**Background**

A supplier of measuring systems sells complete inspection stations to machine builders and machine shops. It adds its own controller, software and probe head, and needs a small bridge coordinate measuring machine to carry them. Parts are loaded from the front and probed automatically, one shift a day. It will take about 200 machines a year. The product is mid-priced: cost matters, but not ahead of steady measurement.

The maker is a machine builder with machining, sheet-metal, welding, painting and assembly shops. Regular suppliers cover castings, forgings, profiles, plastic and rubber parts, stone and ceramics, heat treatment, plating, electronics and catalogue components.

**Goals**

- Measuring travel of 500 mm on each axis, at up to 300 mm/s.
- Length error of at most 5 µm over 500 mm on steel parts, after error mapping, tested to ISO 10360-2.
- Workpieces up to 230 kg, 550 mm wide and 350 mm high, touched from above and from the sides within the measuring travel.
- A work surface 700 to 900 mm above the floor, with M8 threads for fixtures.
- 4 kg of tooling on the vertical axis, besides the probe head. Nothing may drop when power or air fails.
- An axis that runs into its end at full speed must not damage the machine.

**Constraints**

- Floor space 1.2 m wide by 1.4 m deep; height under 2.7 m.
- At most 600 kg without the workpiece.
- Inspection room at 20 ± 1 °C, with light dust.
- Workshop air is available at 0.55 MPa through a G1/4 connection; use no more than 80 litres a minute.
- The separate controller feeds the machine at 24 V at most, through one socket.
- The probe head is a bought two-axis motorised unit of 0.86 kg, with a shank 20 mm in diameter and 24 mm long.

## Design

**What has to move**

The workpiece can weigh 230 kg, so it should stand still. At 1.2 m/s² it alone would need 276 N, before any table under it. A bridge that travels over a fixed table weighs about 74 kg with carriage, ram, head and 4 kg of tooling, and needs 89 N. The bridge moves.

An arm carried from one side would open up the table. But about 25 kg of carriage and ram crosses 500 mm of it, and its sag would change all the way. I keep two legs.

**A table that is also the guide**

The bridge needs a straight, stable track beside the work. Black granite gives both in one piece, 780 x 990 x 150 mm. The length adds up from a 420 mm bridge foot, 510 mm between stops, and 30 mm at each end for a damper's stroke and cap.

The guide is a dovetail cut under the right edge. Six 60 mm pads run on its top, its side and a 45° face underneath, in pairs 360 mm apart. The left leg stands on one pad and only carries weight, so the two sides can't fight each other.

Rolling guides need no air. But the bridge is driven near one side, and friction under the far leg would turn it. Air bearings have almost none.

**Preload without fine fitting**

The lower pads sit on disc springs at 315 N each. At 45° that puts 315/√2 = 223 N on each top pad and each side pad. If the top pads carried the whole bridge, each would add 74 x 9.81/2 = 363 N, so 586 N in all. I estimate that such a pad touches down near 970 N at 0.45 MPa.

The machine has 23 pads. Each tilts on a ball-ended screw in a hardened cone, so it finds its own face. The pads are aluminium, ground, hard anodised and lapped. A 0.5 mm feed hole and a V groove 0.15 mm deep meter the air.

**Keeping the beam square**

Since the left leg gives no sideways hold, the right leg alone stops the beam from swinging in yaw. It is a closed box with 8 mm walls. Halfway up, the wall's middle line is about 101 x 155 mm. Torsion constant 4A²t/s = 4 x 15,655² x 8/512 = 15 million mm⁴, which over 716 mm gives about 580 kN m/rad before the windows take their share. The same wall slit open would have under a hundredth of that. I estimate the bridge's first mode at 28 Hz, still to be tested.

The left leg is a plain 56 x 105 x 4 mm tube, pulled up under the beam by two tie rods.

**Beam and carriage**

The beam is a hollow triangular aluminium extrusion, 835 mm long and 165 mm high. A rectangular beam would work, but the 45° front face lets the front pads carry weight and guide at once, and leaves a channel between its tracks for the belt.

Six pads hold the carriage: three in front, two underneath and one behind. The rear one is 60 mm across and sprung at 440 N, since the ram hangs 88 mm ahead of the beam's nose.

**A ram that the motor doesn't have to lift**

The ram is a 65 mm square tube with a 56 mm bore. Its length of 821 mm is 510 mm of travel, 260 mm across the pads and 51 mm to spare. Fully down, its end is 546 mm below the lower pads. At 1.2 m/s², head and tooling push sideways with 5.8 N. With I = 830,000 mm⁴, and the 230 mm between the pad levels bending too, the end moves 5.8 x 546² x 776/(3 x 69,000 x 830,000) = 8 µm, so points are taken at steady speed.

Ram, head and tooling weigh 88 N, and a drive gives 90 N. The weight must be balanced. A counterweight would add 9 kg to the carriage. Instead, an air cylinder inside the ram moves over a piston hung on a 3 mm wire. Its area is 307 mm², so it needs 0.16 MPa for ram and head and 0.29 MPa with the tooling. Piston and wire have narrow gaps in place of seals, which would rub.

**One drive, three times**

All axes share one unit: a 24 V brushed motor of 0.18 N m, a 12:72 toothed-belt reduction, and a pulley that moves the slide 72 mm a turn. Thrust is 0.18 x 6 x 0.95 x 2π/0.072 = 90 N, and 300 mm/s needs 1,500 rpm of the motor's 3,000. A ball screw is stiffer, but would push its wobble into the slide.

The Z motor has a 0.4 N m brake: 0.4 x 6 x 2π/0.072 = 209 N at the ram. Y and X have none, since their pads settle on the tracks without air.

Hydraulic dampers end Y and X. The bridge at 300 mm/s carries 3.3 J; over 25 mm that is 133 N. The carriage's 1.1 J over 16 mm gives 70 N. Rubber buffers end Z.

**Standing on three points**

Three isolators carry the stone without twisting it. The rear one stands 900 mm behind the table's front edge, further back than the middle of the bridge's foot ever gets. That is beyond the 740 mm stand, so the top plate has a tongue on two gussets. With a 230 kg part straight above it, this mount carries about 152 kg of stone, 57 kg of bridge and the part: 4.3 kN of its 5 kN. The stand is welded from 4 mm sheet between 12 mm plates.

A heavy part beyond the line from the right mount to the rear one tries to tip the stone. The stone's 309 kg lie 127 mm inside that line, which gives 39,200 kg mm. With the bridge at the back and the carriage at the right, they and what hangs on the guide's edge take about 13,300 of it, and starting the drives about 4,600. That leaves 21,300/230 = 93 mm beyond the line for the middle of a 230 kg part. In solid steel, 350 mm high, such a part covers at least 84,000 mm², and between the legs alone its middle could get about 175 mm out. So two granite bars, 20 mm high and bonded to the table with epoxy, stop the work 645 mm from the table's left edge and 670 mm from its front. Against both, its middle is 68 mm out at most. Even at 1 MPa, a bond of 500 x 30 mm holds 15,000 N, and bars of the table's own stone don't strain it as they warm.

**Processes for 200 a year**

Long constant sections (beam, ram, ram guide, foot) are extruded. That leaves holes, a few cut-outs, and the guide faces of beam and ram to machine. The right leg and carriage are sand cast, as 200 a year won't repay die-casting tools. Large covers are vacuum formed from 3 mm ABS, which asks for draft: 3° over raised tools, 1.2° in hollow ones. Brackets and panels are laser cut, and bent where needed. Stone, motors, ball bearings, belts, scales, readers, air valves and fittings and the head are bought.

**Leads and hoses**

Everything electrical starts at one socket on the rear plate. Each motor has a screened lead of its own. Two cable chains follow Y and X. A small board on the tower makes 5 V for two readers, and joins the head's lead. Air enters at a service unit on the stand, and follows the leads through both chains.

**Building and reaching it**

The foot wraps round the dovetail, so it slides on from the front, with legs and beam, before the end plates close the guide. The carriage is lowered over the beam and closed underneath by a gib. The ram goes in from above with its balance cylinder and wire, then tower, head and covers. A hatch in the left leg reaches its pad's adjuster, and most covers come off with M4 screws.

**Check against the brief**

- Travel: met, 500 mm measured and 510 mm between stops. With the stylus hanging down, it meets the table before the ram's lower limit, so it covers heights from 0 to 432 mm. The lowest part of the stroke is for a probe turned aside.
- Speed: met, 300 mm/s at half the motors' 3,000 rpm.
- Length error: to be tested. There are no temperature sensors. A steel part 1 °C warmer than the scale reads 11.5 x 0.5 = 5.8 µm wrong, more than the whole 5 µm. So scales and part need sensors, and the other errors must be added up, before release. An aluminium part 1 °C off reads about 6 µm wrong over 500 mm (12 µm/m per °C more than the steel scale).
- Workpiece: met for weight and size but not for every flank, with about 630 mm between the legs, 578 mm of it left of the stop bar, and 432 mm under the stylus. A part wider than the 500 mm travel can't be touched on both flanks. Low on tall flanks, where the probe must lean out past the ram, the limit is about 420 mm, 80 mm short of the travel. Can the buyer live with that, or is it worth a wider table and beam? A heavy part well right of the middle, above all toward the back, where there is only one mount, could tip the stone onto its anti-tip bolts, 2.5 mm below. The two stop bars keep solid steel parts that stand on the table from going that far. A part with its weight to one side, or one on a fixture higher than the bars, still can. Either the right and rear mounts must move to the right, with tipping to the left worked out anew, or the buyer must agree to a limit on where such work stands; until then, heavy work belongs near the middle. How far the rubber mounts give under it, against those 2.5 mm, is to be worked out from their stiffness and tested.
- Work surface: met, 800 mm high (700 to 900 asked), with M8 inserts.
- Tooling: met for its weight, missed for a broken belt. The bore in the ram's flange is taken by the head's shank, so tooling hangs on an adapter, no wider than the flange; it isn't in the model yet. Two M4 threads hold it, 32 mm apart in the flange's rear edge, since the carriage's cover surrounds the other three when the ram is up. With the weight 60 mm behind that edge, the two screws are pulled with 4 x 9.81 x 60/4.5 = 523 N, and each is tightened to about 2,000 N. With tooling on, the probe can't lean to the rear; whether the buyer needs both at once is still to be asked. The brake holds 209 N against 88 N, but through two belts; if either broke, only the balance air would hold the ram, and without air it would drop. A clamp on the ram guide, closed by springs and opened by air, must grip the ram itself; it adds some weight to the carriage, so the Y drive, with 1 N to spare, and the pads' load at the dampers must be checked with it.
- Running into an end: to be tested. I expect the most loaded pads to come within a tenth of touching down. A drive that still pushes with its peak of 180 N adds 4.5 J on Y and 2.9 J on X, so the dampers' ratings and the pads' loads must be checked with that.
- Size: met, about 1,000 x 1,210 x 2,386 mm, within 1,200 x 1,400 x 2,700.
- Mass: met by estimate, 520 kg of the 600 allowed.
- Air: met for the connection, G1/4, with 0.55 MPa coming in and 0.45 at the pads. Use is estimated at 60 litres a minute against a limit of 80, to be tested. The unsealed balance takes up to 10 of them.
- Dust: to be tested. The guides have no seals, and rely on covers and escaping air.
- Supply: met, 24 V through one socket.
- Head: met, its shank is held over all 24 mm.
- One shift a day: not shown. The life of the motors' brushes, the belts and the leads in the chains has to be worked out.
- Cost: not costed. Parts and hours must be priced for 200 a year before release.

**A ram that hangs on belts**

The model that follows still lacks the ram clamp. Its springs, its grip on the anodised faces and its room between the pads have to be worked out. It holds up the release, as hands are near the ram when parts are loaded.

design.py (build123d, millimetres) builds the pieces and their assembly, and ends with product, the parts list, where each made piece names the folder of its shop programs. Its other words: bodies: what moves as one, the first standing still; joins: how the copies of a body hold; joints: a tree, each at 0 in the pose drawn; stops: copies that meet at the end of a range; couples: gears, screws, belts and cables; cables: drawn only; order: each copy with the way it comes from, and how far; show: about six seconds of the product at work; carries: the load of its use; yearly: how many are made in a year; spec: the ratings, loads, sizes and flows of such a product; drives: what moves each axis; tools: tool points with their payload. Part 1 of 5:

FILE: design.py
import functools
import math
from typing import NamedTuple

from build123d import *


UP, DOWN, RIGHT, LEFT, BACK, FRONT = (Vector(v) for v in ((0, 0, 1), (0, 0, -1), (1, 0, 0), (-1, 0, 0), (0, 1, 0), (0, -1, 0)))
CUT, KEEP = Mode.SUBTRACT, Mode.INTERSECT
COARSE = {3: 0.5, 4: 0.7, 5: 0.8, 6: 1, 8: 1.25, 10: 1.5, 12: 1.75, 16: 2, 20: 2.5}
CLEARANCE = {3: 3.4, 4: 4.5, 5: 5.5, 6: 6.6, 8: 9}
COUNTERBORE = {3: 6.5, 4: 8, 5: 10, 6: 11, 8: 15}
WASHERS = {3: (3.2, 7, 0.5), 5: (5.3, 10, 1)}
REAM_RUN_OUT = 1.6  # the drill goes so much deeper than the reamer
CLINCH_HOLE = 5.4  # M4 self-clinching nut
DOWEL_D, DOWEL_SEAT, DOWEL_SLIP = 6, 5.98, 6.03  # it is pressed into the one piece, and slides in the other
DOWEL_OUT, DOWEL_SLOT = 12, 1  # how far it stands out, and the play along the slot that takes the second of a pair


class Holes(NamedTuple):
    """A pattern of like holes: their mouths, the way they open, and their finished size."""

    spots: list
    out: Vector
    d: float
    depth: float
    kind: str = "drill"  # drill, tap or ream
    blind: bool = False
    sink: tuple = ()  # counterbore or spot face over the mouth: diameter, height
    fine: float = 0

    @property
    def pitch(self):
        return self.fine or COARSE[self.d]

    def seats(self, lift=0, frame=Location()):
        """A place over each mouth, with z pointing out of the hole."""
        return [frame * Plane(Vector(spot) + self.out * lift, z_dir=self.out).location for spot in self.spots]

    def moved(self, frame):
        """The same holes, in the coordinates in which this piece stands at frame."""
        return self._replace(spots=[point(frame, spot) for spot in self.spots], out=way(frame, self.out))

    def clear(self, thick, sunk=0):
        """The holes for these screws in a piece of that thickness, with the heads sunk so deep."""
        sink = (COUNTERBORE[self.d], sunk) if sunk else ()
        return Holes([Vector(spot) + self.out * (thick - sunk) for spot in self.spots], self.out, CLEARANCE[self.d], thick - sunk, sink=sink)

    def facing(self, d, depth, kind="tap", blind=True):
        """The holes in the piece that lies against these mouths."""
        return Holes(self.spots, -self.out, d, depth, kind, blind)

    def first(self):
        return self._replace(spots=self.spots[:1])


def tapped(spots, out, d, depth, blind=True, **more):
    return Holes(spots, out, d, depth, "tap", blind, **more)


def point(frame, spot):
    return (frame * Pos(Vector(spot))).position


def way(frame, direction):
    return point(frame, direction) - frame.position


def between(piece_frame, other_frame):
    """Where the first frame stands, seen from the second."""
    return other_frame.inverse() * piece_frame


def axes(origin, x, z):
    return Plane(Vector(origin), x_dir=x, z_dir=z).location


# ---------------------------------------------------------------- skeleton
STROKE, OVERRUN = 500, 5  # what is measured, and the travel past each end of it, up to the stop
Y_RANGE, X_RANGE, Z_RANGE = ((end - STROKE - OVERRUN, end + OVERRUN) for end in (150, 60, 95))
TABLE_W, TABLE_L, TABLE_T, TABLE_Z = 780, 990, 150, 800
FOOT_Y, BEAM_Y, BEAM_RISE = 595, 482, 750
RAM_X, RAM_AHEAD, RAM_DROP = 570, 88, 201
TABLE = Pos(0, 0, TABLE_Z)  # front left corner of the work surface
STAND = Pos(424, 405, 0)
RAIL = TABLE * Pos(TABLE_W, 0, 0)  # front end of the guide edge
FOOT = RAIL * Pos(0, FOOT_Y, 0)
BEAM = TABLE * Pos(0, BEAM_Y, BEAM_RISE)  # lower front edge of the beam
CARRIAGE = BEAM * Pos(RAM_X, 0, 0)
TOWER = CARRIAGE * Pos(0, -RAM_AHEAD, 0)  # on the ram's axis
RAM = TOWER * Pos(0, 0, -RAM_DROP)  # lower end of the ram
PLATE, COVER, SHEET = 10, 3, 1.5  # end plates, formed covers, sheet covers
DRAFT, NOSE_DRAFT, BLEND = 3, 1.2, 2  # of covers formed over a raised tool, and in a hollow one
LEAN, NOSE_LEAN = (math.tan(math.radians(draft)) for draft in (DRAFT, NOSE_DRAFT))
EASE = 0.2  # a formed cover's play at its rim, and round what it slips over
INSIDE, COVER_SEAT = COVER + EASE, COVER + 1.5 * EASE  # from its outside to its support, and from there to a screw's head
CAP_SEAT, END_CAP_SEAT = (wall + (PLATE / 2 + 3.8) * lean for wall, lean in ((COVER, NOSE_LEAN), (COVER_SEAT, LEAN)))  # a screw's head on a leaning wall
BUFFER_D, BUFFER_L, SPACER_L = 20, 25, 20
DAMPER_D, DAMPER_PITCH, DAMPER_L, DAMPER_ROD, DAMPER_CAP = 14, 1.5, 92, 4, (12, 5)
Y_DAMPING, X_DAMPING = 25, 16  # their strokes: from 300 mm/s they stop the bridge with 130 N and the carriage with 70 N

# ---------------------------------------------------------------- air bearings
# At 0.45 MPa a pad touches down at 970 N (foot), 430 N (beam), 240 N (ram) or 1200 N (leg); none carries more than 80% of that, or 90% on a damper.
# Of two pads that face each other, one sits on a pair of disc springs, so that an error of 0.01 in the track changes their load by a tenth at most.
FILM, PAD_T, PAD_GAP, PAD_PORT_Z, PORT_SINK = 0.007, 14, 17.5, 5.5, 0.7
FOOT_PAD_D, BEAM_PAD_D, RAM_PAD_D, LEG_PAD_W, LEG_PAD_L = 60, 40, 30, 40, 86
BALL_R, PAD_EDGE, PAD_LEAD = 3, 3, 0.5
POCKET_D, POCKET_FLOOR, BOSS_D, BOSS_TOP = 10.2, 8, 18, 16.2
SEAT_D, SEAT_T, SEAT_MOUTH, SEAT_HOLE = 10, 2.2, 6, 3
KEEPER, KEEPER_Z, KEEPER_GROOVE = (5, 12, 1), 14.3, (12.2, 1.2)  # a rubber washer: the ball snaps through it, and the pad stays on its adjuster
DISC_BORE, DISC_D, DISC_T, DISC_FREE = 5.2, 10, 0.5, 0.75  # DIN 2093 A 10
PRELOADS = {  # each disc's fitted height, and whether the two are nested
    "Ram spring": (0.69, False),  # 120 N, behind the ram and on its left
    "Foot spring": (0.57, False),  # 315 N, under the dovetail
    "Carriage spring": (0.63, True),  # 440 N, behind the beam
}
FEED_D, GROOVE_DEPTH, GROOVE_RING = 0.5, 0.15, 0.75  # the fine V groove from the feed hole to the ring is the throttle: 1 to 3 litres a minute
LEG_PAD_RING, LEG_PORT_Y, LEG_GALLERY_Z, PLUG_SINK = (LEG_PAD_L - 10, LEG_PAD_W - 10), 18, 4.5, 0.5
ADJUSTER_D, ADJUSTER_L, SMALL_ADJUSTER_D, SMALL_ADJUSTER_L, FINE = 10, 36, 8, 24, 1
NECK_D, ADJUSTER_NECK, SOCKET_DEPTH = 4.4, (4, 7.5), 5
SCALE_W, SCALE_T, SCALE_L, RIDE, READER_PITCH = 8, 0.2, 580, 2.1, 18
MAGNET, MAGNET_ASIDE, REFERENCE_AT = (10, 3, 1.5), 6, 20 - STROKE / 2  # beside the tape, and from its middle
LIMIT_AT = (STROKE + MAGNET[0]) / 2 + 2  # a limit magnet begins 2 past the measuring range


def seat_level(spring):
    """The height of a pad's seat: on the pocket's floor, or on two disc springs."""
    if not spring:
        return POCKET_FLOOR
    height, nested = PRELOADS[spring]
    return POCKET_FLOOR + height + (DISC_T if nested else height)


def ball_tip(spring):
    return seat_level(spring) + SEAT_T - SEAT_MOUTH / 2 + BALL_R * (math.sqrt(2) - 1)


def pad_holes(d):
    """The port, with a spot face for the barb's gasket; the gallery; the feed hole."""
    mouth = [(d / 2 - PORT_SINK, 0, PAD_PORT_Z)]
    return [tapped(mouth, RIGHT, 5, 5.5, sink=(8.5, PORT_SINK + 0.1)), Holes(mouth, RIGHT, 3, d / 2 + 1, blind=True), Holes([(0, 0, 0)], DOWN, FEED_D, PAD_PORT_Z - 1)]


def socket_pilot(d, length):
    return Holes([(0, 0, length)], UP, d / 2 + 0.1, SOCKET_DEPTH + 1, blind=True)


LEG_PAD_PORT = tapped([(0, LEG_PORT_Y, PAD_T)], UP, 5, 5.5)
LEG_PAD_PLUG = tapped([(0, LEG_PAD_L / 2, LEG_GALLERY_Z)], BACK, 5, 7.5)  # a set screw in thread sealant closes the gallery
LEG_PAD_GALLERY = Holes(LEG_PAD_PLUG.spots, BACK, 4.2, LEG_PAD_L / 2 + 1, blind=True)  # it passes under the port, and brings the air to the middle
LEG_PAD_FEED = Holes([(0, 0, 0)], DOWN, FEED_D, LEG_GALLERY_Z - 1)
LEG_PAD_HOLES = [LEG_PAD_PORT, LEG_PAD_PLUG, LEG_PAD_GALLERY, LEG_PAD_FEED]

# ---------------------------------------------------------------- belt drive of each axis
# Its frame: the origin in the drive pulley, x toward the return pulley, z along the shaft, away from the motor.
BELT_PITCH, BELT_W, BELT_T, PITCH_LINE = 3, 9, 1.2, 0.38  # HTD 3M
PINION_TEETH, WHEEL_TEETH, PULLEY_TEETH, GROOVE_D, TOOTH_DEPTH = 12, 72, 24, 2, 1.3
PINION_R, WHEEL_R, PULLEY_R = (n * BELT_PITCH / (2 * math.pi) - PITCH_LINE for n in (PINION_TEETH, WHEEL_TEETH, PULLEY_TEETH))
FACE, HUB_D, WHEEL_TOP, WHEEL_BOTTOM = 5, 28, -12, -21.5
MOTOR_D, MOTOR_L, MOTOR_OFFSET, MOTOR_FACE, MOTOR_PILOT, MOTOR_SHAFT, MOTOR_BOLTS = 54, 102, 61, -32, 22, 5, 14
BRAKE_D, BRAKE_L = 32, 26  # on the Z motor: its springs hold 210 N at the ram, which weighs 88 with the full payload
HOUSING_TOP, MOUNT_BACK, MOUNT_Z, DRIVE_SIDE, RETURN_SIDE = -24, -48, -36, 36, -16
HOUSING_X0, HOUSING_Y0, HOUSING_Y1, HOUSING_STEP, SLOT_PLAY = -28, -88, 20, -31, 2
SHAFT_D, BEARING_D, BEARING_W, SHOULDER, SHOULDER_D, FLAT_R, SET_SCREW_Z = 8, 22, 7, 2, 18, 3.5, -8.5  # 608
TIGHT = 0.02  # a press fit
SHAFT_SEAT, BEARING_SEAT, WHEEL_BORE = SHAFT_D + 0.008, BEARING_D - TIGHT / 2, SHAFT_D + 2 * TIGHT  # k5 and M7 for the bearings, a slip fit in the wheel
SPACER_W, SLEEVE = HOUSING_TOP - SHOULDER - MOUNT_BACK - 2 * BEARING_W, (SHAFT_D + 0.2, 12)
SHAFT_END = FACE - 0.3  # short of the flange, whose screw clamps wheel, inner rings and sleeve against the shaft's head
FLANGE_D, FLANGE_T, RETAINER_T = 27, 1.5, 2
AXLE_D, IDLER_BORE, AXLE_FOOT_D, SLIDE_BOTTOM, SLIDE_TOP = 5, 16, 6.02, -16, -8  # 625
IDLER_TOP, IDLER_FLOOR, IDLER_SEAT = FACE + FLANGE_T, FLANGE_T - FACE, IDLER_BORE - TIGHT / 2
CLIP_GROOVE, AXLE_TOP = (IDLER_TOP, IDLER_TOP + 0.75), IDLER_TOP + 2.5  # DIN 6799 clip 4
SPIGOT_R, RIM_BORE_R, STAKED_RIM = 8.5, 7.5, (9.25, 0.5)  # the rim's radius and height, once it is rolled over the loose flange
RETURN_W, UPSTAND, SLIDE_X, SLIDE_TRAVEL = 52, (22, 27), (-12, 18), (-2, 2.5)  # it slackens, and tightens to 90 N a run
BLADE_T, COUPLING_L, COUPLING_FOOT, COUPLING_REACH, JAW_T, JAW_HEEL, JAW_SCREW_Z = 3, 30, (16, 23), -42, 6, (10.5, 12.5), 8.5
BELT_BACK = PULLEY_R + BELT_T
MOTOR_HOLES = tapped([(x, y, 0) for x in (-MOTOR_BOLTS, MOTOR_BOLTS) for y in (-MOTOR_BOLTS, MOTOR_BOLTS)], UP, 4, 9)
MOTOR = Pos(0, -MOTOR_OFFSET, MOTOR_FACE)
MOTOR_SHAFT_L, MOTOR_FLAT, PINION_HUB, PINION_SEAT = 21, 2, 14, 3.5
PINION_SCREW = tapped([(PINION_HUB / 2, 0, PINION_SEAT + 3)], RIGHT, 3, 5.5, False)
DRIVE_SIDE_HOLES = tapped([(DRIVE_SIDE, y, MOUNT_Z) for y in (10, -21)], RIGHT, 6, 12)
DRIVE_BACK_HOLES = tapped([(x, y, MOUNT_BACK) for x, y in ((-20, 10), (-20, -21), (24, -5.5))], DOWN, 6, 12)
RETAINER_HOLES = tapped([(0, y, MOUNT_BACK) for y in (-15, 15)], DOWN, 3, 8)
DRIVE_HOUSING_HOLES = [DRIVE_SIDE_HOLES, DRIVE_BACK_HOLES, RETAINER_HOLES]
SHAFT_END_HOLE = tapped([(0, 0, SHAFT_END)], UP, 4, 8)
FLANGE_SEAT = SHAFT_END_HOLE._replace(spots=[(0, 0, FACE)]).clear(FLANGE_T)
SET_SCREW_HOLE = tapped([(HUB_D / 2, 0, SET_SCREW_Z)], RIGHT, 4, HUB_D / 2 - 3, False)
RETURN_SIDE_HOLES = tapped([(RETURN_SIDE, y, MOUNT_Z) for y in (-15.5, 15.5)], LEFT, 6, 12)
RETURN_BACK_HOLES = tapped([(16, y, MOUNT_BACK) for y in (-15.5, 15.5)], DOWN, 6, 12)
SLIDE_CLAMP_HOLES = tapped([(4, y, SLIDE_BOTTOM) for y in (-19, 19)], UP, 5, 10)
JACK_HOLE = tapped([(SLIDE_X[1], 0, (SLIDE_BOTTOM + SLIDE_TOP) / 2)], RIGHT, 4, 10)
JACK_SEAT = JACK_HOLE.moved(Pos(UPSTAND[0] - SLIDE_X[1], 0, 0)).clear(UPSTAND[1] - UPSTAND[0])
RETURN_BASE_HOLES = [RETURN_SIDE_HOLES, RETURN_BACK_HOLES, SLIDE_CLAMP_HOLES, JACK_SEAT]
RETURN_SLIDE_HOLES = [JACK_HOLE, Holes([(0, 0, SLIDE_TOP)], UP, 6, SLIDE_TOP - SLIDE_BOTTOM, "ream")]
JAW_HOLES = tapped([(x, -PULLEY_R, JAW_SCREW_Z) for x in (-8, 8)], FRONT, 3, JAW_T, False)
BLADE_HOLES = JAW_HOLES.moved(Pos(0, -BELT_T, 0)).clear(BLADE_T)
COUPLING_SEAT = tapped([(0, y, COUPLING_FOOT[1]) for y in (-24, -35)], UP, 4, COUPLING_FOOT[1] - COUPLING_FOOT[0], False)
COUPLING_HOLES = [BLADE_HOLES, COUPLING_SEAT]
CHAIN_W, CHAIN_H, CHAIN_INSIDE = 35, 23, (25, 18)  # polyamide cable chain 18 x 25, with bars that snap open
CLAMP_L, CLAMP_AXIS = 36, 13  # its end link
CLAMP_FLOOR = CLAMP_AXIS - CHAIN_INSIDE[1] / 2
CHAIN_END_HOLES = tapped([(x, 0, 0) for x in (-10, 10)], DOWN, 3, CLAMP_FLOOR, False)
BOARD_L, BOARD_W, BOARD_T, BOARD_LIFT, BOARD_PITCH = 84, 60, 1.6, 8, (76, 52)
BOARD_POSTS = tapped([(i * BOARD_PITCH[0] / 2, j * BOARD_PITCH[1] / 2, -BOARD_LIFT) for i in (-1, 1) for j in (-1, 1)], UP, 3, 8, False)
PLUGS = {"trunk": (-27, 10), "head in": (-27, -18), "head out": (27, -18), "X reader": (-8, 16), "Z reader": (8, 16)}
PLUG_H = 12
OUTLETS = [8.5 * (k - 2.5) for k in range(6)]
DISTRIBUTOR_L, DISTRIBUTOR_H, DISTRIBUTOR_HOLES = 72, 16, tapped([(x, 0, 0) for x in (-30, 30)], UP, 4, 8, False)
READER_HOLES = tapped([(x, 0, PAD_GAP) for x in (-READER_PITCH / 2, READER_PITCH / 2)], UP, 3, 8)

# ---------------------------------------------------------------- stand
STAND_W, STAND_L, PIER_DEPTH, RECESS, STAND_SHEET, STAND_BEND = 764, 740, 140, 58, 4, 4
STAND_BOTTOM, STAND_TOP, STAND_PLATE, STAND_WINDOW = 170, 580, 12, (588, 430)
STAND_FOOT_D, STAND_FOOT_H, STAND_FEET = 80, 120, [(x, y) for x in (-325, 325) for y in (-305, 305)]
STAND_FOOT_HOLE = tapped([(0, 0, 0)], DOWN, 20, 45)
ISOLATOR_D = 96
OUTRIGGER_X, OUTRIGGER_Y, OUTRIGGER_W, GUSSET_TOE = -19, 495, 130, 15  # the rear isolator stands behind the bridge's rearmost place
OUTRIGGER_END, GUSSET_PITCH = OUTRIGGER_Y + 55, OUTRIGGER_W - 30
ISOLATOR_HOLES = tapped([(-282, -300, STAND_TOP), (134, -300, STAND_TOP), (OUTRIGGER_X, OUTRIGGER_Y, STAND_TOP)], UP, 12, STAND_PLATE, False)
ANTI_TIP_HOLES = tapped([(x, 310, STAND_TOP) for x in (-300, 140)], UP, 12, STAND_PLATE, False)
STUD_HOLES = tapped([(x, -328, STAND_TOP) for x in (-222, 74)], UP, 8, STAND_PLATE, False)
STAND_TOP_HOLES = [ISOLATOR_HOLES, ANTI_TIP_HOLES, STUD_HOLES]
ANTI_TIP_GAP, ANTI_TIP_HEAD = 2.5, 7.5
AIR_STANDOFF, AIR_Z, AIR_STATIONS = 40, 470, (-5, 45, 105, 165)  # valve, filter, fine filter, regulator
AIR_UNIT = STAND * Pos(-STAND_W / 2 + RECESS - AIR_STANDOFF, 0, AIR_Z)
AIR_UNIT_HOLES = tapped([(STAND_W / 2 - RECESS, y, AIR_Z + 30) for y in (-20, -135)], RIGHT, 4, STAND_SHEET, False)
SOLENOID_HOLES = tapped([(STAND_W / 2 - RECESS, y, 330) for y in (-150, -190)], RIGHT, 4, STAND_SHEET, False)
GROMMET_D = 18
STAND_HOSE_HOLE = Holes([(STAND_W / 2 - RECESS, -100, 270)], RIGHT, GROMMET_D, STAND_SHEET)
STAND_SIDE_HOLES = [AIR_UNIT_HOLES, SOLENOID_HOLES, STAND_HOSE_HOLE]
LEFT_SIDE = STAND * Rot(0, 0, 180)

# ---------------------------------------------------------------- table and Y guide
GROOVE_X, NECK, RAIL_DEPTH, RAIL_LAND = 610, 55, 125, 10
INSERT_D, INSERT_L, INSERT_SINK = 16, 28, 0.2
INSERT_GROOVE, INSERT_GROOVES = (1, 3), (-6, -11.5, -17, -22.5)  # the epoxy keys into them
INSERT_THREAD = tapped([(0, 0, 0)], UP, 8, 20)  # M8 x 1.25
GRID_X, GRID_ACROSS, GRID_ALONG, GRID_FIRST = 377.5, 175, 150, 40
SPHERE_AT = (432, 905, 0)  # parked behind the measuring volume; in use it stands in an insert of the grid
WORK_STOP_L, WORK_STOP_W, WORK_STOP_T = 500, 30, 20
WORK_STOPS = [axes((645 + WORK_STOP_W / 2, 420, 0), BACK, UP), Pos(GRID_X, 670 + WORK_STOP_W / 2, 0)]  # right and rear: beyond them a heavy part could tip the stone
TOP_INSERTS = Holes([*((GRID_X, GRID_FIRST + k * GRID_ALONG, 0) for k in range(5)), *((GRID_X + side * GRID_ACROSS, GRID_FIRST + (k + 0.5) * GRID_ALONG, 0) for side in (-1, 1) for k in range(4)), SPHERE_AT], UP, INSERT_D + 0.1, INSERT_L + INSERT_SINK)
END_BOLTS = ((-140, -28), (-25, -28), (-22, -80))
FRONT_BOLTS = tapped([(x, 0, z) for x, z in END_BOLTS], FRONT, 8, 20)
REAR_BOLTS = tapped([(x, TABLE_L, z) for x, z in END_BOLTS], BACK, 8, 20)
END_INSERTS = [bolts.moved(between(RAIL, TABLE))._replace(d=TOP_INSERTS.d, depth=TOP_INSERTS.depth, kind="drill", blind=False) for bolts in (FRONT_BOLTS, REAR_BOLTS)]
Y_BELT = RAIL * axes((-125, TABLE_L + PLATE + DRIVE_SIDE, -152), FRONT, DOWN)
Y_SPAN = TABLE_L + 2 * PLATE + DRIVE_SIDE - RETURN_SIDE
Y_RETURN = Y_BELT * Pos(Y_SPAN, 0, 0)
Y_COUPLING = Y_BELT * Pos(TABLE_L + PLATE + DRIVE_SIDE - FOOT_Y, 0, 0)
NOSE_TOP, NOSE_BOTTOM, NOSE_X, NOSE_BULGE, NOSE_DEPTH = 3, -215, (-168, 92), 12, 96
NOSE_PLAN = (((NOSE_X[0], -55), 45), ((-70, -NOSE_DEPTH), 200), ((NOSE_X[1], -NOSE_DEPTH), 55))
REAR_CAP_PLAN = (((NOSE_X[0], NOSE_DEPTH), 30), ((NOSE_X[1], NOSE_DEPTH), 30))
SLOT = 8  # on each side of the dust band, for the foot's webs: too narrow for a finger
BAND_X, BAND_Z, BAND_T, Y_PLATE_TOP = (SLOT, 48), -10, 6, -4
Y_PLATE = ((-158, Y_PLATE_TOP), (-158, -132), (-70, -132), (-70, NOSE_BOTTOM + COVER), (72, NOSE_BOTTOM + COVER), (87, -205), (87, -12), (72, Y_PLATE_TOP),
           (BAND_X[1] + 2 * BAND_T, Y_PLATE_TOP), (BAND_X[1] + BAND_T, BAND_Z), (BAND_X[0] - BAND_T, BAND_Z), (BAND_X[0] - 2 * BAND_T, Y_PLATE_TOP))
HOOK_PINS, HOOK_PIN, HOOK_W, HOOK_END, BOND = (-135, -25), (4, 10), 14, 10, 0.1  # each cap's top hooks over two pins in its end plate
TROUGH_LIP, TROUGH_X, TROUGH_BULGE, TROUGH_FLOOR, TROUGH_EDGE, TROUGH_WALL = BAND_X[1] + SLOT, 88, 11, -214, 36, 3
TROUGH_PORTS = ((80, -14), (42, -205))
Y_CHAIN_X, Y_STOP, Y_SCALE_Z, Y_READER_Y = 66, (26, -85), -42, -100
Y_CHAIN_FIXED = RAIL * axes((Y_CHAIN_X, 475, TROUGH_FLOOR + TROUGH_WALL), BACK, UP)
SOCKET = RAIL * axes((50, TABLE_L + PLATE, -148), UP, BACK)
SOCKET_HOLES = tapped([(x, 0, 0) for x in (-41, 41)], UP, 4, PLATE, False)
SOCKET_WINDOW, SOCKET_WAY = (52, 90), (30, 60)


def trough_ends(y, out):
    return tapped([(x, y, z) for x, z in TROUGH_PORTS], out, 5, 12)


def y_plate_edges(y):
    """The holes in an end plate's edges: for the dust band, for the cap's screws, and for its pins."""
    return (tapped([(x, y, BAND_Z) for x in (BAND_X[0] + 9, BAND_X[1] - 9)], UP, 4, 9), tapped([(x, y, NOSE_BOTTOM + COVER) for x in (-45, 55)], DOWN, 4, 9),
            Holes([(x, y, Y_PLATE_TOP) for x in HOOK_PINS], UP, HOOK_PIN[0] - TIGHT, HOOK_PIN[1], "ream", True))


def damper_hole(spot, out):
    return tapped([spot], out, DAMPER_D, PLATE, False, fine=DAMPER_PITCH)


FRONT_BAND_HOLES, NOSE_HOLES, FRONT_PINS = y_plate_edges(-PLATE / 2)
REAR_BAND_HOLES, REAR_CAP_HOLES, REAR_PINS = y_plate_edges(TABLE_L + PLATE / 2)
FRONT_STOP, REAR_STOP = (damper_hole((Y_STOP[0], y, Y_STOP[1]), out) for y, out in ((0, BACK), (TABLE_L, FRONT)))
TROUGH_FRONT, TROUGH_REAR = trough_ends(0, FRONT), trough_ends(TABLE_L, BACK)
TROUGH_HOSE_HOLE = Holes([(Y_CHAIN_X, 640, TROUGH_FLOOR)], DOWN, GROMMET_D, TROUGH_WALL)
TROUGH_HOLES = [TROUGH_FRONT, TROUGH_REAR, TROUGH_HOSE_HOLE, CHAIN_END_HOLES.moved(between(Y_CHAIN_FIXED, RAIL)).clear(TROUGH_WALL)]
FRONT_PLATE_HOLES = [FRONT_BOLTS.clear(PLATE), TROUGH_FRONT.clear(PLATE), RETURN_SIDE_HOLES.moved(between(Y_RETURN, RAIL)).clear(PLATE), FRONT_STOP, FRONT_BAND_HOLES, NOSE_HOLES, FRONT_PINS]
REAR_PLATE_HOLES = [REAR_BOLTS.clear(PLATE), TROUGH_REAR.clear(PLATE), DRIVE_SIDE_HOLES.moved(between(Y_BELT, RAIL)).clear(PLATE), REAR_STOP, REAR_BAND_HOLES, REAR_CAP_HOLES,
                    REAR_PINS, SOCKET_HOLES.moved(between(SOCKET, RAIL))]

# ---------------------------------------------------------------- foot and right leg under their cover
FOOT_L = TABLE_L - STROKE - 2 * (OVERRUN + Y_DAMPING + DAMPER_CAP[1])
FOOT_WALL, FOOT_X, HOOK_Z, FOOT_NOTCH = 16, (-80, TROUGH_LIP - 1), -153, (47.5, 15, 90)
TUNNEL_X, TUNNEL_Z, WEB_X = (BAND_X[0] - 1, BAND_X[1] + 1), (-14, -30), 1  # the dust band passes between two webs
ROW_X, ROW_Y, ROW_PITCH = BAND_X[1] + SLOT / 2, 30, 7  # the leads and hoses come up through the outer slot in a row
FOOT_TOP, PAD_SPREAD = PAD_GAP + FOOT_WALL, 180
HOOK_OUT, HOOK_ALONG = Vector(-1, 0, -1).normalized(), Vector(-1, 0, 1).normalized()
FOOT_TRACKS = ((Vector(-38, 0, 0), UP), (Vector(0, 0, -85), RIGHT), (Vector(-45, 0, -90), HOOK_OUT))
FOOT_ADJUSTER_HOLES = [tapped([track + out * FOOT_TOP + BACK * y for y in (-PAD_SPREAD, PAD_SPREAD)], out, ADJUSTER_D, FOOT_WALL, False, fine=FINE) for track, out in FOOT_TRACKS]
LEG_X, LEG_FRONT, LEG_BACK, LEG_WALL, LEG_FLANGE, LEG_DRAFT, LEG_SEAT_X = (-74, 35), -47, (136, 97), 8, 16, 1.5, -52
LEG_SLOPE = math.degrees(math.atan((LEG_BACK[0] - LEG_BACK[1]) / (BEAM_RISE - FOOT_TOP)))
LEG_BOLT_X, LEG_BOLT_Y, BEAM_BOLT_Y, LEG_EAR = (-40, 16), (LEG_FRONT - 18, LEG_BACK[0] + 18), (113, 178), 12
LEG_WINDOW_Y, LEG_WINDOW_Z, LEG_WINDOW_D, LEG_TOP_WINDOW = 33, (150, 420, 707), 60, (100, 48)  # for the core's prints, and to reach the screws
LEG_BASE_BOLTS = tapped([(x, y, FOOT_TOP) for x in LEG_BOLT_X for y in LEG_BOLT_Y], UP, 8, FOOT_WALL, False)
LEG_BASE_DOWELS = Holes([(-12, y, FOOT_TOP) for y in LEG_BOLT_Y], UP, DOWEL_SEAT, FOOT_WALL, "ream")
LEG_TOP_BOLTS = tapped([(TABLE_W + x, y, 0) for x in LEG_BOLT_X for y in BEAM_BOLT_Y], DOWN, 8, 16)
LEG_TOP_DOWELS = Holes([(TABLE_W - 12, y, 0) for y in BEAM_BOLT_Y], DOWN, DOWEL_SLIP, 25, "ream")
LEG_SLIP_HOLES = LEG_BASE_DOWELS.facing(DOWEL_SLIP, LEG_FLANGE, "ream", False)
LEG_GAP_X, LEG_STOCK, LEG_SEAT_STOCK = 45, 5, 2
LEG_DISTRIBUTOR = FOOT * Pos(LEG_X[1], LEG_BACK[0], FOOT_TOP) * Rot(LEG_SLOPE, 0, 0) * Rot(0, 0, LEG_DRAFT) * axes((-30, 0, 126), UP, BACK)
PANEL_POSTS = tapped([(LEG_X[1], y, 509) for y in (-28, 90)], RIGHT, 4, LEG_WALL, False)
PANEL_SILL = tapped([(FOOT_X[1], y, 24) for y in (-130, 190)], RIGHT, 4, 9)
LEG_COVER_HOLES = tapped([(FOOT_X[0], y, 24) for y in (-200, 0, 200)], LEFT, 4, 9)
BOND_NUT_D, BOND_NUT_H = 25, LEG_X[0] - FOOT_X[0]  # glued inside the cover, and screwed from inside the leg
BOND_NUTS = Holes([(FOOT_X[0] - EASE, LEG_WINDOW_Y, z) for z in LEG_WINDOW_Z[1:]], RIGHT, 4, BOND_NUT_H)
BOND_NUT_SEATS = BOND_NUTS.moved(Pos(BOND_NUT_H + EASE, 0, 0)).clear(LEG_WALL)._replace(d=CLEARANCE[5])
STRAP_HOLES, STRAP_W = tapped([(FOOT_X[1], y, TUNNEL_Z[0] - 7) for y in (FOOT_NOTCH[1] - 7, FOOT_NOTCH[2] + 7)], RIGHT, 4, 9), 12
Y_READER = FOOT * axes((0, Y_READER_Y, Y_SCALE_Z), BACK, RIGHT)
LINK_T, LINK_W, LINK_RISE, BRACKET_T, BRACKET_W = 3, 90, -48, 2, 40
LINK_HOLES = tapped([(x, y, HOOK_Z) for x in (-8, 12) for y in (-35, 35)], DOWN, 5, 11)
Y_BRACKET_TOP, Y_BRACKET_Y = -42, -20
Y_BRACKET_HOLES = tapped([(FOOT_TOP, Y_BRACKET_Y + y, Y_BRACKET_TOP - 23) for y in (-11, 11)], RIGHT, 5, 10)
Y_CHAIN_MOVING = FOOT * axes((Y_CHAIN_X, Y_BRACKET_Y, Y_BRACKET_TOP - BRACKET_T), BACK, DOWN)
FOOT_WAYS = [Holes([(FOOT_TOP, 14, Y_SCALE_Z - 2), (FOOT_TOP, ROW_Y + 5 * ROW_PITCH, -56)], RIGHT, 12, FOOT_WALL), Holes([(TUNNEL_X[0], ROW_Y + 6 * ROW_PITCH, PAD_PORT_Z + 1)], RIGHT, 7, TUNNEL_X[0] - WEB_X)]
FOOT_HOLES = [*FOOT_ADJUSTER_HOLES, LEG_BASE_BOLTS, LEG_BASE_DOWELS, PANEL_SILL, LEG_COVER_HOLES, LINK_HOLES, Y_BRACKET_HOLES, STRAP_HOLES, *FOOT_WAYS,
              READER_HOLES.moved(between(Y_READER, FOOT)).clear(FOOT_WALL)]
RIGHT_LEG_HOLES = [LEG_BASE_BOLTS.facing(9, LEG_FLANGE, "drill", False), LEG_SLIP_HOLES.first(),
                   LEG_TOP_BOLTS.moved(between(BEAM, FOOT)).facing(9, LEG_FLANGE, "drill", False), LEG_TOP_DOWELS.moved(between(BEAM, FOOT)).facing(DOWEL_SEAT, LEG_FLANGE, "ream", False), PANEL_POSTS,
                   BOND_NUT_SEATS, DISTRIBUTOR_HOLES._replace(depth=LEG_WALL + 1).moved(between(LEG_DISTRIBUTOR, FOOT))]
SKIRT, LEG_COVER_FRONT, PANEL_T, PAST = 5, -63, 2, 15  # a cover's body runs on past its rim
TOE = ((-262, -8), (-185, 72), (LEG_COVER_FRONT, 97))
LEG_COVER_BACK = ((110, BEAM_RISE + PAST), (217, 388), (243, -8))

# ---------------------------------------------------------------- left leg
LEFT_LEG_W, LEFT_LEG_D, LEFT_LEG_WALL, LEFT_LEG_R = 56, 105, 4, 6
LEFT_LEG = BEAM * Pos(35, sum(BEAM_BOLT_Y) / 2, -BEAM_RISE)
SHOE_RIM, SHOE_TOP, SHOE_NUT_Z, PILOT_T, PILOT_PLAY = 9, 39, 28, 10, 0.5
TIE_Y = (BEAM_BOLT_Y[1] - BEAM_BOLT_Y[0]) / 2
TIE_HOLES = tapped([(0, y, BEAM_RISE) for y in (-TIE_Y, TIE_Y)], DOWN, 6, 16)
SHOE_TIES = Holes([(0, y, SHOE_NUT_Z) for y in (-TIE_Y, TIE_Y)], DOWN, 6.6, SHOE_TOP - SHOE_NUT_Z, sink=(16, SHOE_NUT_Z - PAD_GAP))
SHOE_ADJUSTER = tapped([(0, 0, SHOE_TOP)], UP, ADJUSTER_D, SHOE_TOP - PAD_GAP, False, fine=FINE)  # it levels the beam
SHOE_HOLES = [SHOE_TIES, SHOE_ADJUSTER, Holes([(0, 17, SHOE_TOP)], UP, 12, SHOE_TOP - PAD_GAP)]
PILOT_HOLES = [Holes([(0, y, BEAM_RISE) for y in ys], UP, d, PILOT_T) for d, ys in ((6.2, (-TIE_Y, TIE_Y)), (12, (0,)))]
HATCH_W, HATCH_Z, HATCH_LAP = 64, (SHOE_TOP, 101), (13, 6)  # for a spanner and a key, in the leg's inner side
HATCH_HOLES = tapped([(LEFT_LEG_W / 2, side * (HATCH_W / 2 + 7), sum(HATCH_Z) / 2) for side in (-1, 1)], RIGHT, 4, LEFT_LEG_WALL, False)

# ---------------------------------------------------------------- beam
BEAM_X, BEAM_H, BEAM_NOSE, BEAM_CROWN, BEAM_LEAN, BEAM_WALL, LEDGE = (3, 838), 165, 11, 178, 15, 7, (263, 6)
ALONG, ACROSS = Vector(0, 1, 1).normalized(), Vector(0, -1, 1).normalized()  # up the front face, and out of it
REAR_DOWN, REAR_OUT = (Vector(0, 0, -1).rotate(Axis.X, BEAM_LEAN), Vector(0, 1, 0).rotate(Axis.X, BEAM_LEAN))
CHANNEL, CHANNEL_FLOOR, BELT_LINE, BELT_COVER_H, BELT_COVER_T, SLIT = (44, 121), -2, 82, 20, 2, (93.3, 98.3)


def front(s, h=0, x=0):
    """A point s up the beam's front face and h out of it."""
    return Vector(x, 0, BEAM_NOSE) + ALONG * s + ACROSS * h


def rear(t, h=0, x=0):
    """A point t down the beam's rear face and h out of it."""
    return Vector(x, BEAM_CROWN, BEAM_H) + REAR_DOWN * t + REAR_OUT * h


def yz(*spots):
    return [(spot.Y, spot.Z) for spot in spots]


FRONT_L = (BEAM_H - BEAM_NOSE) * math.sqrt(2)
REAR_L = (BEAM_H - LEDGE[1]) / math.cos(math.radians(BEAM_LEAN))
BEAM_PORTS = ((24, 14), (160, 149), (202, 14))
X_BELT = BEAM * axes(front(BELT_LINE, FACE, BEAM_X[1] + PLATE + DRIVE_SIDE), LEFT, ACROSS)
X_SPAN = BEAM_X[1] - BEAM_X[0] + 2 * PLATE + DRIVE_SIDE - RETURN_SIDE
X_RETURN = X_BELT * Pos(X_SPAN, 0, 0)
BEAM_LEFT_END, BEAM_RIGHT_END = (tapped([(x, y, z) for y, z in BEAM_PORTS], out, 6, 14) for x, out in zip(BEAM_X, (LEFT, RIGHT)))
COVER_POSTS = tapped([front(BELT_LINE, CHANNEL_FLOOR, x) for x in (86, 755)], ACROSS, 4, 9)
LIP_HOLES = tapped([front(109, CHANNEL_FLOOR, x) for x in (40, 420, 801)], ACROSS, 3, BEAM_WALL, False)
SCALE_BAR_X, SCALE_BAR_Y, SCALE_BAR_T = (85, 675), (88, 123), 10
SCALE_BAR_HOLES = tapped([(x, BEAM_BOLT_Y[0], 0) for x in (115, 380, 645)], DOWN, 4, 9)
SCALE_BAR_SEATS = SCALE_BAR_HOLES.clear(SCALE_BAR_T, 4.5)
TRAY_HOLES = tapped([(x, 249, 0) for x in (100, 310, 520, 730)], DOWN, 4, LEDGE[1], False)
BEAM_WAY = Holes([point(between(LEFT_LEG, BEAM), (0, 0, BEAM_RISE))], DOWN, 14, BEAM_WALL)
FLOOR_WAY, REAR_WALL_WAY = Plane((TABLE_W + LEG_GAP_X, 146, 0), BACK, DOWN), Plane(rear(112, 0, 805), RIGHT, REAR_OUT)
BEAM_SLOTS = ((FLOOR_WAY, (40, 18)), (REAR_WALL_WAY, (48, 24)))  # they pass the trunk's plug, 28 x 11
BEAM_TIES = TIE_HOLES.moved(between(LEFT_LEG, BEAM))
BEAM_HOLES = [BEAM_LEFT_END, BEAM_RIGHT_END, COVER_POSTS, LIP_HOLES, SCALE_BAR_HOLES, TRAY_HOLES, LEG_TOP_BOLTS, LEG_TOP_DOWELS.first(), BEAM_TIES, BEAM_WAY]
BELT_COVER_HOLES = [COVER_POSTS.moved(Pos(ACROSS * SPACER_L)).clear(BELT_COVER_T)]
LIP_SEATS = LIP_HOLES.clear(BELT_COVER_H - CHANNEL_FLOOR, 8)
TRAY_FLOOR, TRAY_RIM, HOOD_BACK, HOOD_TOP, HOOD_EDGE = -71, -21, 348, 164, 255
HOOD_HOLES = tapped([(x, HOOD_BACK - SHEET, -32) for x, _, _ in TRAY_HOLES.spots], BACK, 4, SHEET, False)
X_CHAIN_Y = 305
X_CHAIN_FIXED = BEAM * Pos(470, X_CHAIN_Y, TRAY_FLOOR + SHEET)
CAP_STATIONS, CAP_DEPTH, CAP_BUMP = (-15, 110, 355), ((62, 64, 20), (96, 101, 80)), (52, 78)  # left, right
CAP_R = 13
CAP_OUTLINE = ((-12, 2), (152, 166), (350, 166), (350, -73), (263, -73), (246, -48))
CAP_UNDER = (Vector(0, *CAP_OUTLINE[-1]) - Vector(0, *CAP_OUTLINE[0])).normalized()
CAP_DOWN = CAP_UNDER.rotate(Axis.X, -90)
LEFT_CAP_HOLES, RIGHT_CAP_HOLES = (tapped([Vector(x, *CAP_OUTLINE[0]) + CAP_UNDER * run - CAP_DOWN * INSIDE for run in (65, 210)], CAP_DOWN, 4, 9) for x in (BEAM_X[0] - PLATE / 2, BEAM_X[1] + PLATE / 2))
LEFT_STOP, RIGHT_STOP = (damper_hole(rear(40, 27, x), out) for x, out in zip(BEAM_X, (RIGHT, LEFT)))
REGULATOR = BEAM * axes((BEAM_X[1] + PLATE, 290, 70), UP, RIGHT)
LEFT_PLATE_HOLES = [BEAM_LEFT_END.clear(PLATE), RETURN_SIDE_HOLES.moved(between(X_RETURN, BEAM)).clear(PLATE), LEFT_STOP, LEFT_CAP_HOLES]
RIGHT_PLATE_HOLES = [BEAM_RIGHT_END.clear(PLATE), DRIVE_SIDE_HOLES.moved(between(X_BELT, BEAM)).clear(PLATE), RIGHT_STOP, RIGHT_CAP_HOLES,
                     DISTRIBUTOR_HOLES._replace(depth=PLATE).moved(between(REGULATOR, BEAM)), Holes([(BEAM_X[1] + PLATE, y, z) for y, z in ((162, 50), (322, -35))], RIGHT, 24, PLATE)]

# ---------------------------------------------------------------- carriage under its cowl
SADDLE_MID, SADDLE_W, ARM_W, SADDLE_DRAFT = 40.5, 275, 139, 1
SADDLE_FACE, SADDLE_WALL, SADDLE_BOTTOM, SADDLE_POST = -28, (-27, -9), -18, 148
SADDLE_SLOPE, SADDLE_ROOF, SADDLE_REAR, SADDLE_TAIL, NUT_SEAT, REAR_SEAT = (29, 45), (171, 185), (19, 36), 62, 39, 33
X_DAMPER_OUT = BEAM_X[1] - RAM_X - X_RANGE[1] - SADDLE_MID - ARM_W / 2 - X_DAMPING - DAMPER_CAP[1]  # how far its body stands out of the end plate
PAD_X = (SADDLE_MID - 114, SADDLE_MID + 114)
FRONT_TRACKS = [*(front(23, 0, x) for x in PAD_X), front(185, 0, SADDLE_MID)]
REAR_TRACK, REAR_WAY, UNDER_TRACKS = rear(34, 0, SADDLE_MID), rear(20, 0, 100), [Vector(x, 23, 0) for x in PAD_X]
FRONT_ADJUSTERS = tapped([track + ACROSS * NUT_SEAT for track in FRONT_TRACKS], ACROSS, ADJUSTER_D, 18, False, sink=(28, 8), fine=FINE)  # with room for a socket on the lock nut
REAR_ADJUSTER = tapped([REAR_TRACK + REAR_OUT * REAR_SEAT], REAR_OUT, ADJUSTER_D, 16, False, fine=FINE)
X_COUPLING = CARRIAGE * axes(front(BELT_LINE, FACE, 82), LEFT, ACROSS)
COUPLING_PAD = FACE + COUPLING_FOOT[1]
X_COUPLING_HOLES = COUPLING_SEAT.moved(between(X_COUPLING, CARRIAGE)).clear(SADDLE_SLOPE[1] + 2 - COUPLING_PAD, 6)
GIB_T, GIB_Y, GIB_TAIL = 16, (SADDLE_FACE, 48), (-20, 20, 106)
GIB_BOLTS = tapped([(SADDLE_MID + x, -18, SADDLE_BOTTOM) for x in (-105, -35, 35, 105)], DOWN, 6, 14)
GIB_ADJUSTERS = tapped([track + UP * (SADDLE_BOTTOM - GIB_T) for track in UNDER_TRACKS], DOWN, ADJUSTER_D, GIB_T, False, fine=FINE)
GUIDE_BOLTS = tapped([(x, SADDLE_FACE, z) for x in (-17, 17) for z in (8, 128)], FRONT, 8, 20, False)
GUIDE_DOWELS = Holes([(0, SADDLE_FACE, z) for z in (20, 115)], FRONT, DOWEL_SEAT, 20, "ream")
X_BRACKET_X, X_BRACKET_Z = 85, 104
X_BRACKET_HOLES = tapped([rear(44, REAR_SEAT, X_BRACKET_X + x) for x in (-11, 11)], REAR_OUT, 5, 16, False)
X_CHAIN_MOVING = CARRIAGE * axes((X_BRACKET_X, X_CHAIN_Y, X_BRACKET_Z - BRACKET_T), RIGHT, DOWN)
SADDLE_WAYS = [Holes([(x, SADDLE_FACE, z) for x, z in ((78, 31), (98, 31), (122, 24))], FRONT, 12, 22), Holes([front(185, SADDLE_SLOPE[1], 88)], ACROSS, 10, 18), Holes([REAR_WAY + REAR_OUT * REAR_SEAT], REAR_OUT, 10, 17)]
CARRIAGE_HOLES = [FRONT_ADJUSTERS, REAR_ADJUSTER, X_COUPLING_HOLES, GIB_BOLTS, GUIDE_BOLTS, GUIDE_DOWELS, X_BRACKET_HOLES, *SADDLE_WAYS]
X_SCALE_Y = 96
X_READER = CARRIAGE * axes((0, X_SCALE_Y, -SCALE_BAR_T), RIGHT, DOWN)
READER_SEAT = -SCALE_BAR_T - PAD_GAP

# ---------------------------------------------------------------- ram, its guide and the tower
RAM_W, RAM_L, RAM_BORE, RAM_CORNER, RAM_PORT, RAM_LEAD = 65, 821, 56, 12, 26, 1
RAM_FLANGE_T, RAM_CAP_T, RAM_CAP_W, RAM_CAP_FRONT, RAM_CAP_LUG = 9, 16, 116, -36, (10, 32)
GUIDE_W, GUIDE_WALL, GUIDE_CHAMFER, GUIDE_BOTTOM, PAD_LEVELS = 120, 10, 14, -87, (-65, 165)
GUIDE_TOP = RAM_L - RAM_DROP + Z_RANGE[0] - BUFFER_L
RAM_TRACKS = ((Vector(-16.5, 0, 0), FRONT), (Vector(16.5, 0, 0), FRONT), (Vector(), RIGHT), (Vector(), BACK), (Vector(), LEFT))
GUIDE_ADJUSTERS = [tapped([track + out * GUIDE_W / 2 + UP * z for z in PAD_LEVELS], out, SMALL_ADJUSTER_D, GUIDE_WALL, False, fine=FINE) for track, out in RAM_TRACKS]
Z_BELT_Y, Z_DRIVE_Z, Z_SPAN = 72, 200, 585
Z_BELT = TOWER * axes((0, Z_BELT_Y, Z_DRIVE_Z), UP, FRONT)
Z_DRIVE, Z_RETURN = Z_BELT * Rot(0, 0, 90), Z_BELT * Pos(Z_SPAN, 0, 0)
Z_COUPLING = RAM * axes((0, Z_BELT_Y, RAM_L + 24), UP, FRONT)
Z_SCALE_Y, Z_READER_Z = 24, 100
Z_READER = TOWER * axes((RAM_W / 2, Z_SCALE_Y, Z_READER_Z), UP, RIGHT)
FRAME_T, FRAME_BEND, FRAME_WEB, FRAME_TOP = 3, 4, Z_BELT_Y - MOUNT_BACK, 820
FRAME_FLANGE = ((135, 152), (58, 152), (58, 134), (14, 134), (14, FRAME_TOP), (135, FRAME_TOP))
FRAME_BOLTS = [tapped([(side * GUIDE_W / 2, y, z) for y, z in ((24, 143), (43, 143), (24, 176), (43, 176))], RIGHT * side, 5, GUIDE_WALL, False) for side in (-1, 1)]
TOP_T, TOP_Y = 12, (-14, 47)
TOP_Z = RAM_L + RAM_CAP_T - RAM_DROP + Z_RANGE[1] + BUFFER_L
TOP_BOLTS = [tapped([(side * GUIDE_W / 2, y, TOP_Z + TOP_T / 2) for y in (22, 40)], RIGHT * side, 5, 12) for side in (-1, 1)]
TOP_STOPS = tapped([(x, 7, TOP_Z) for x in (-45, 45)], DOWN, 6, TOP_T, False)
WIRE_D, CYLINDER_D, CYLINDER_BORE, CYLINDER_L, CYLINDER_SEAT, PISTON_L, PISTON_Z = 3, 22, 20, 600, 6, 24, 142
CYLINDER_LEAD, CYLINDER_BOND = (0.5, 2), 0.04  # the lead-in for the piston, and the play of the glued seat
CHAMBER = (14, 11.5)  # the air's way round the wire, in the ram cap
BUSH_D, BUSH_L, BUSH_FLANGE, BUSH_BORE = 7, 12, (10, 1), WIRE_D + 0.04  # it goes in from the chamber, so that the air holds it against its flange
BUSH_SEAT = Holes([(0, 0, RAM_L + CHAMBER[1])], DOWN, BUSH_D, RAM_CAP_T - CHAMBER[1], "ream")
WIRE_SEAT = Holes([(0, 0, TOP_Z + TOP_T)], UP, WIRE_D + 1.5, TOP_T)  # the wire is clamped where it stands with the ram at the top
WIRE_Z = (PISTON_Z + PISTON_L - 8, TOP_Z + TOP_T + 12)
WIRE_THREADS = (12, 32)
# Piston and wire have no seals: their narrow gaps leak under 10 litres a minute at 0.29 MPa, and the grooves even the pressure out round the piston.
PISTON_D, PISTON_GROOVE, PISTON_GROOVES = CYLINDER_BORE - 0.03, (0.5, 1), (6, 12, 18)
PISTON_HOLE = tapped([(0, 0, PISTON_L)], UP, 3, 9)
TOWER_TOP_HOLES = [*TOP_BOLTS, TOP_STOPS, WIRE_SEAT]
TOWER_BOARD = TOWER * axes((GUIDE_W / 2 + FRAME_T + BOARD_LIFT, 84, 330), UP, RIGHT)
GUIDE_DISTRIBUTOR = TOWER * axes((GUIDE_W / 2, -22, -15), UP, RIGHT)
GUIDE_WAYS = Holes([(GUIDE_W / 2, y, z) for y, z in ((-28, 50), (Z_SCALE_Y, 64))], RIGHT, 12, GUIDE_WALL)
GUIDE_SLIP_HOLES = GUIDE_DOWELS.moved(between(CARRIAGE, TOWER)).facing(DOWEL_SLIP, GUIDE_WALL, "ream", False)
GUIDE_HOLES = [*GUIDE_ADJUSTERS, *FRAME_BOLTS, GUIDE_WAYS, READER_HOLES.moved(between(Z_READER, TOWER)).clear(GUIDE_WALL), DISTRIBUTOR_HOLES._replace(depth=GUIDE_WALL).moved(between(GUIDE_DISTRIBUTOR, TOWER)),
               GUIDE_BOLTS.moved(between(CARRIAGE, TOWER)).facing(9, GUIDE_WALL, "drill", False), GUIDE_SLIP_HOLES.first(),
               Holes([(x, -GUIDE_W / 2, z) for x, _, z in GUIDE_BOLTS.spots], FRONT, 14, GUIDE_WALL)]
RAM_BOTTOM, RAM_TOP = (tapped([(x, y, z) for x in (-RAM_PORT, RAM_PORT) for y in (-RAM_PORT, RAM_PORT)], out, 4, 11) for z, out in ((0, DOWN), (RAM_L, UP)))

CAP_STOPS = tapped([(x, 0, RAM_L) for x in (-52, 52)], DOWN, 6, 10)
CAP_PORT = tapped([(0, RAM_CAP_FRONT, RAM_L + 9.5)], FRONT, 5, 6)
HEAD_LEAD_D, HOSE_D, CLIP_REACH, CLIP_WALL = 5, 4, 8, 1.2
CAP_CABLE = Holes([(-19, -9, RAM_L + RAM_CAP_T)], UP, 13, RAM_CAP_T)  # it passes the head's plug
CAP_CLIP = axes((CAP_CABLE.spots[0][0] + CLIP_REACH, RAM_CAP_FRONT, RAM_L + RAM_CAP_T / 2), LEFT, FRONT)
CLIP_HOLE = tapped([(0, 0, 0)], UP, 3, 5)
LOOP_Y, LOOP_Z, LOOP_X, LOOP_W = -46, 480, (38, 28), 20  # the head's lead and the balance hose hang from half way up the ram cap's stroke
LOOP_CLIPS = [axes((x - toward.X * CLIP_REACH, LOOP_Y, LOOP_Z), toward, FRONT) for x, toward in zip(LOOP_X, (LEFT, RIGHT))]
LOOP_HOLES = tapped([(GUIDE_W / 2 + FRAME_T, y, LOOP_Z) for y in (24, 48)], RIGHT, 3, FRAME_T, False)
LOOP_CLIP_HOLES = tapped([clip.position for clip in LOOP_CLIPS], FRONT, 3, FRAME_T, False)
RAM_CAP_BACK = Z_BELT_Y - COUPLING_FOOT[1]
RAM_CAP_HOLES = [RAM_TOP.clear(RAM_CAP_T, 5), CAP_STOPS, CAP_PORT, Holes(CAP_PORT.spots, FRONT, 3, -RAM_CAP_FRONT - 5), CAP_CABLE, BUSH_SEAT, CLIP_HOLE.moved(CAP_CLIP),
                 COUPLING_SEAT.moved(between(Z_COUPLING, RAM)).clear(RAM_CAP_LUG[0])]
SHANK_D, SHANK_L, SHANK_BOSS = 20, 24, RAM_BORE - 0.5  # the head's shank, held over its whole length by the flange's boss
SHANK_SCREW = tapped([(0, RAM_W / 2, -RAM_FLANGE_T / 2)], BACK, 5, RAM_W / 2 - SHANK_D / 2 + 1, False)
DRAW_Z, DRAW_POINT, DRAW_TIP, NOTCH_DROP = 8, 7.6, 0.5, 0.3  # a cone point bears on the upper flank of a notch, and draws the head up against its shoulder
DRAW_SCREW = tapped([(0, SHANK_BOSS / 2, DRAW_Z)], BACK, 5, (SHANK_BOSS - SHANK_D) / 2 + 1, False)
DRAW_WAY = Holes([(0, RAM_W / 2, DRAW_Z)], BACK, 6, (RAM_W - RAM_BORE) / 2)
TOOLING_HOLES = tapped([(x, RAM_W / 2, -RAM_FLANGE_T / 2) for x in (-16, 16)], BACK, 4, 10)  # for the adapter that carries up to 4 kg
RAM_FLANGE_HOLES = [RAM_BOTTOM.clear(RAM_FLANGE_T, 4.5), SHANK_SCREW, DRAW_SCREW, TOOLING_HOLES, Holes([(0, 0, -RAM_FLANGE_T)], DOWN, SHANK_D, SHANK_L, "ream")]
PIVOT, HEAD_W, HEAD_D, HEAD_BELLY, ARM_REACH, PROBE_L, STYLUS_L, RUBY_D = -71, 50, 48, 26, 70, 43, 26, 4
HEAD = RAM * Pos(0, 0, PIVOT)
TIP = -ARM_REACH - PROBE_L - STYLUS_L

# ---------------------------------------------------------------- tower cover, cowl and motor cover
TOWER_X, TOWER_BACK, TOWER_EAVE, TOWER_H = 13, FRAME_WEB + FRAME_T + SHEET, 170, 836
TOWER_ROWS = ((-40, 118, -66, -108), (TOWER_H + 5, 92.5, -30, -61))  # height, half width, front corners, crown
TOWER_SLOPE = (TOWER_ROWS[0][1] - TOWER_ROWS[1][1]) / (TOWER_ROWS[1][0] - TOWER_ROWS[0][0])
COWL_X, COWL_BACK, COWL_TOP, COWL_SCREW_Y = (-115, 190), 200, 167, 96
COWL_SIDE = ((110, COWL_TOP), (26, 123), (-33, 68), (-67, 12), (-77, -36), (-62, -70), (0, -79))
COWL_CROWN = ((110, COWL_TOP), (12, 130), (-58, 70), (-100, 3), (-113, -46), (-90, -98), (0, -112))
COWL_TRIM = ((TOWER_BACK, 900), (TOWER_BACK, TOWER_EAVE), (260, TOWER_EAVE), (260, 150), (195, 150), (100, 56), (113, 42), (80, 11), (80, -8), (122, -12), (122, -52), (60, -66), (60, -140))
RAM_SLOT, TRIM_R = 37, 8
COWL_FLANKS = [Plane((x, COWL_SCREW_Y, 0), x_dir=(side * LEAN, 1, 0), z_dir=(1, -side * LEAN, 0)) for x, side in zip(COWL_X, (-1, 1))]
COWL_HOLES = [tapped([flank.origin - flank.z_dir * side * INSIDE + UP * (SADDLE_BOTTOM - GIB_T / 2)], flank.z_dir * side, 4, 9).moved(between(TOWER, CARRIAGE)) for flank, side in zip(COWL_FLANKS, (-1, 1))]
GIB_HOLES = [GIB_BOLTS.clear(GIB_T, 7), GIB_ADJUSTERS, *COWL_HOLES, READER_HOLES.moved(between(X_READER, CARRIAGE)).clear(READER_SEAT - SADDLE_BOTTOM + GIB_T)]
BACK_Z, BACK_FLANGE, TOWER_SCREW_Y, TOWER_SCREW_Z = (172, 824), 88, 98, [254 + 170 * k for k in range(4)]
HUMP_X, HUMP_Z = (-92, 118), 172
HUMP_SIDE, HUMP_CROWN = ((105, 303), (238, 262), (338, 160)), ((105, 325), (252, 290), (356, 160))
CLEAT, CLEAT_T, CLEAT_Z = 28, 6, (226, 284)


def tower_side(z, side, inside=0, y=TOWER_SCREW_Y):
    """A point on the tower cover's left (-1) or right (1) wall, or so far inside it."""
    half = TOWER_ROWS[0][1] - TOWER_SLOPE * (z - TOWER_ROWS[0][0]) + LEAN * (y - TOWER_SCREW_Y)
    return Vector(TOWER_X + side * (half - inside / abs(tower_out(side).X)), y, z)


def tower_out(side):
    return Vector(side, -LEAN, TOWER_SLOPE).normalized()


def tower_flank(side, inside):
    return Plane(tower_side(0, side, inside), z_dir=tower_out(side))


TOWER_HOLES = [tapped([tower_side(z, side, INSIDE) for z in TOWER_SCREW_Z], tower_out(side), 4, SHEET, False) for side in (-1, 1)]
BACK_HOLES = tapped([(x, FRAME_WEB + FRAME_T, z) for x in (-42, 42) for z in (340, 720)], BACK, 4, FRAME_T, False)
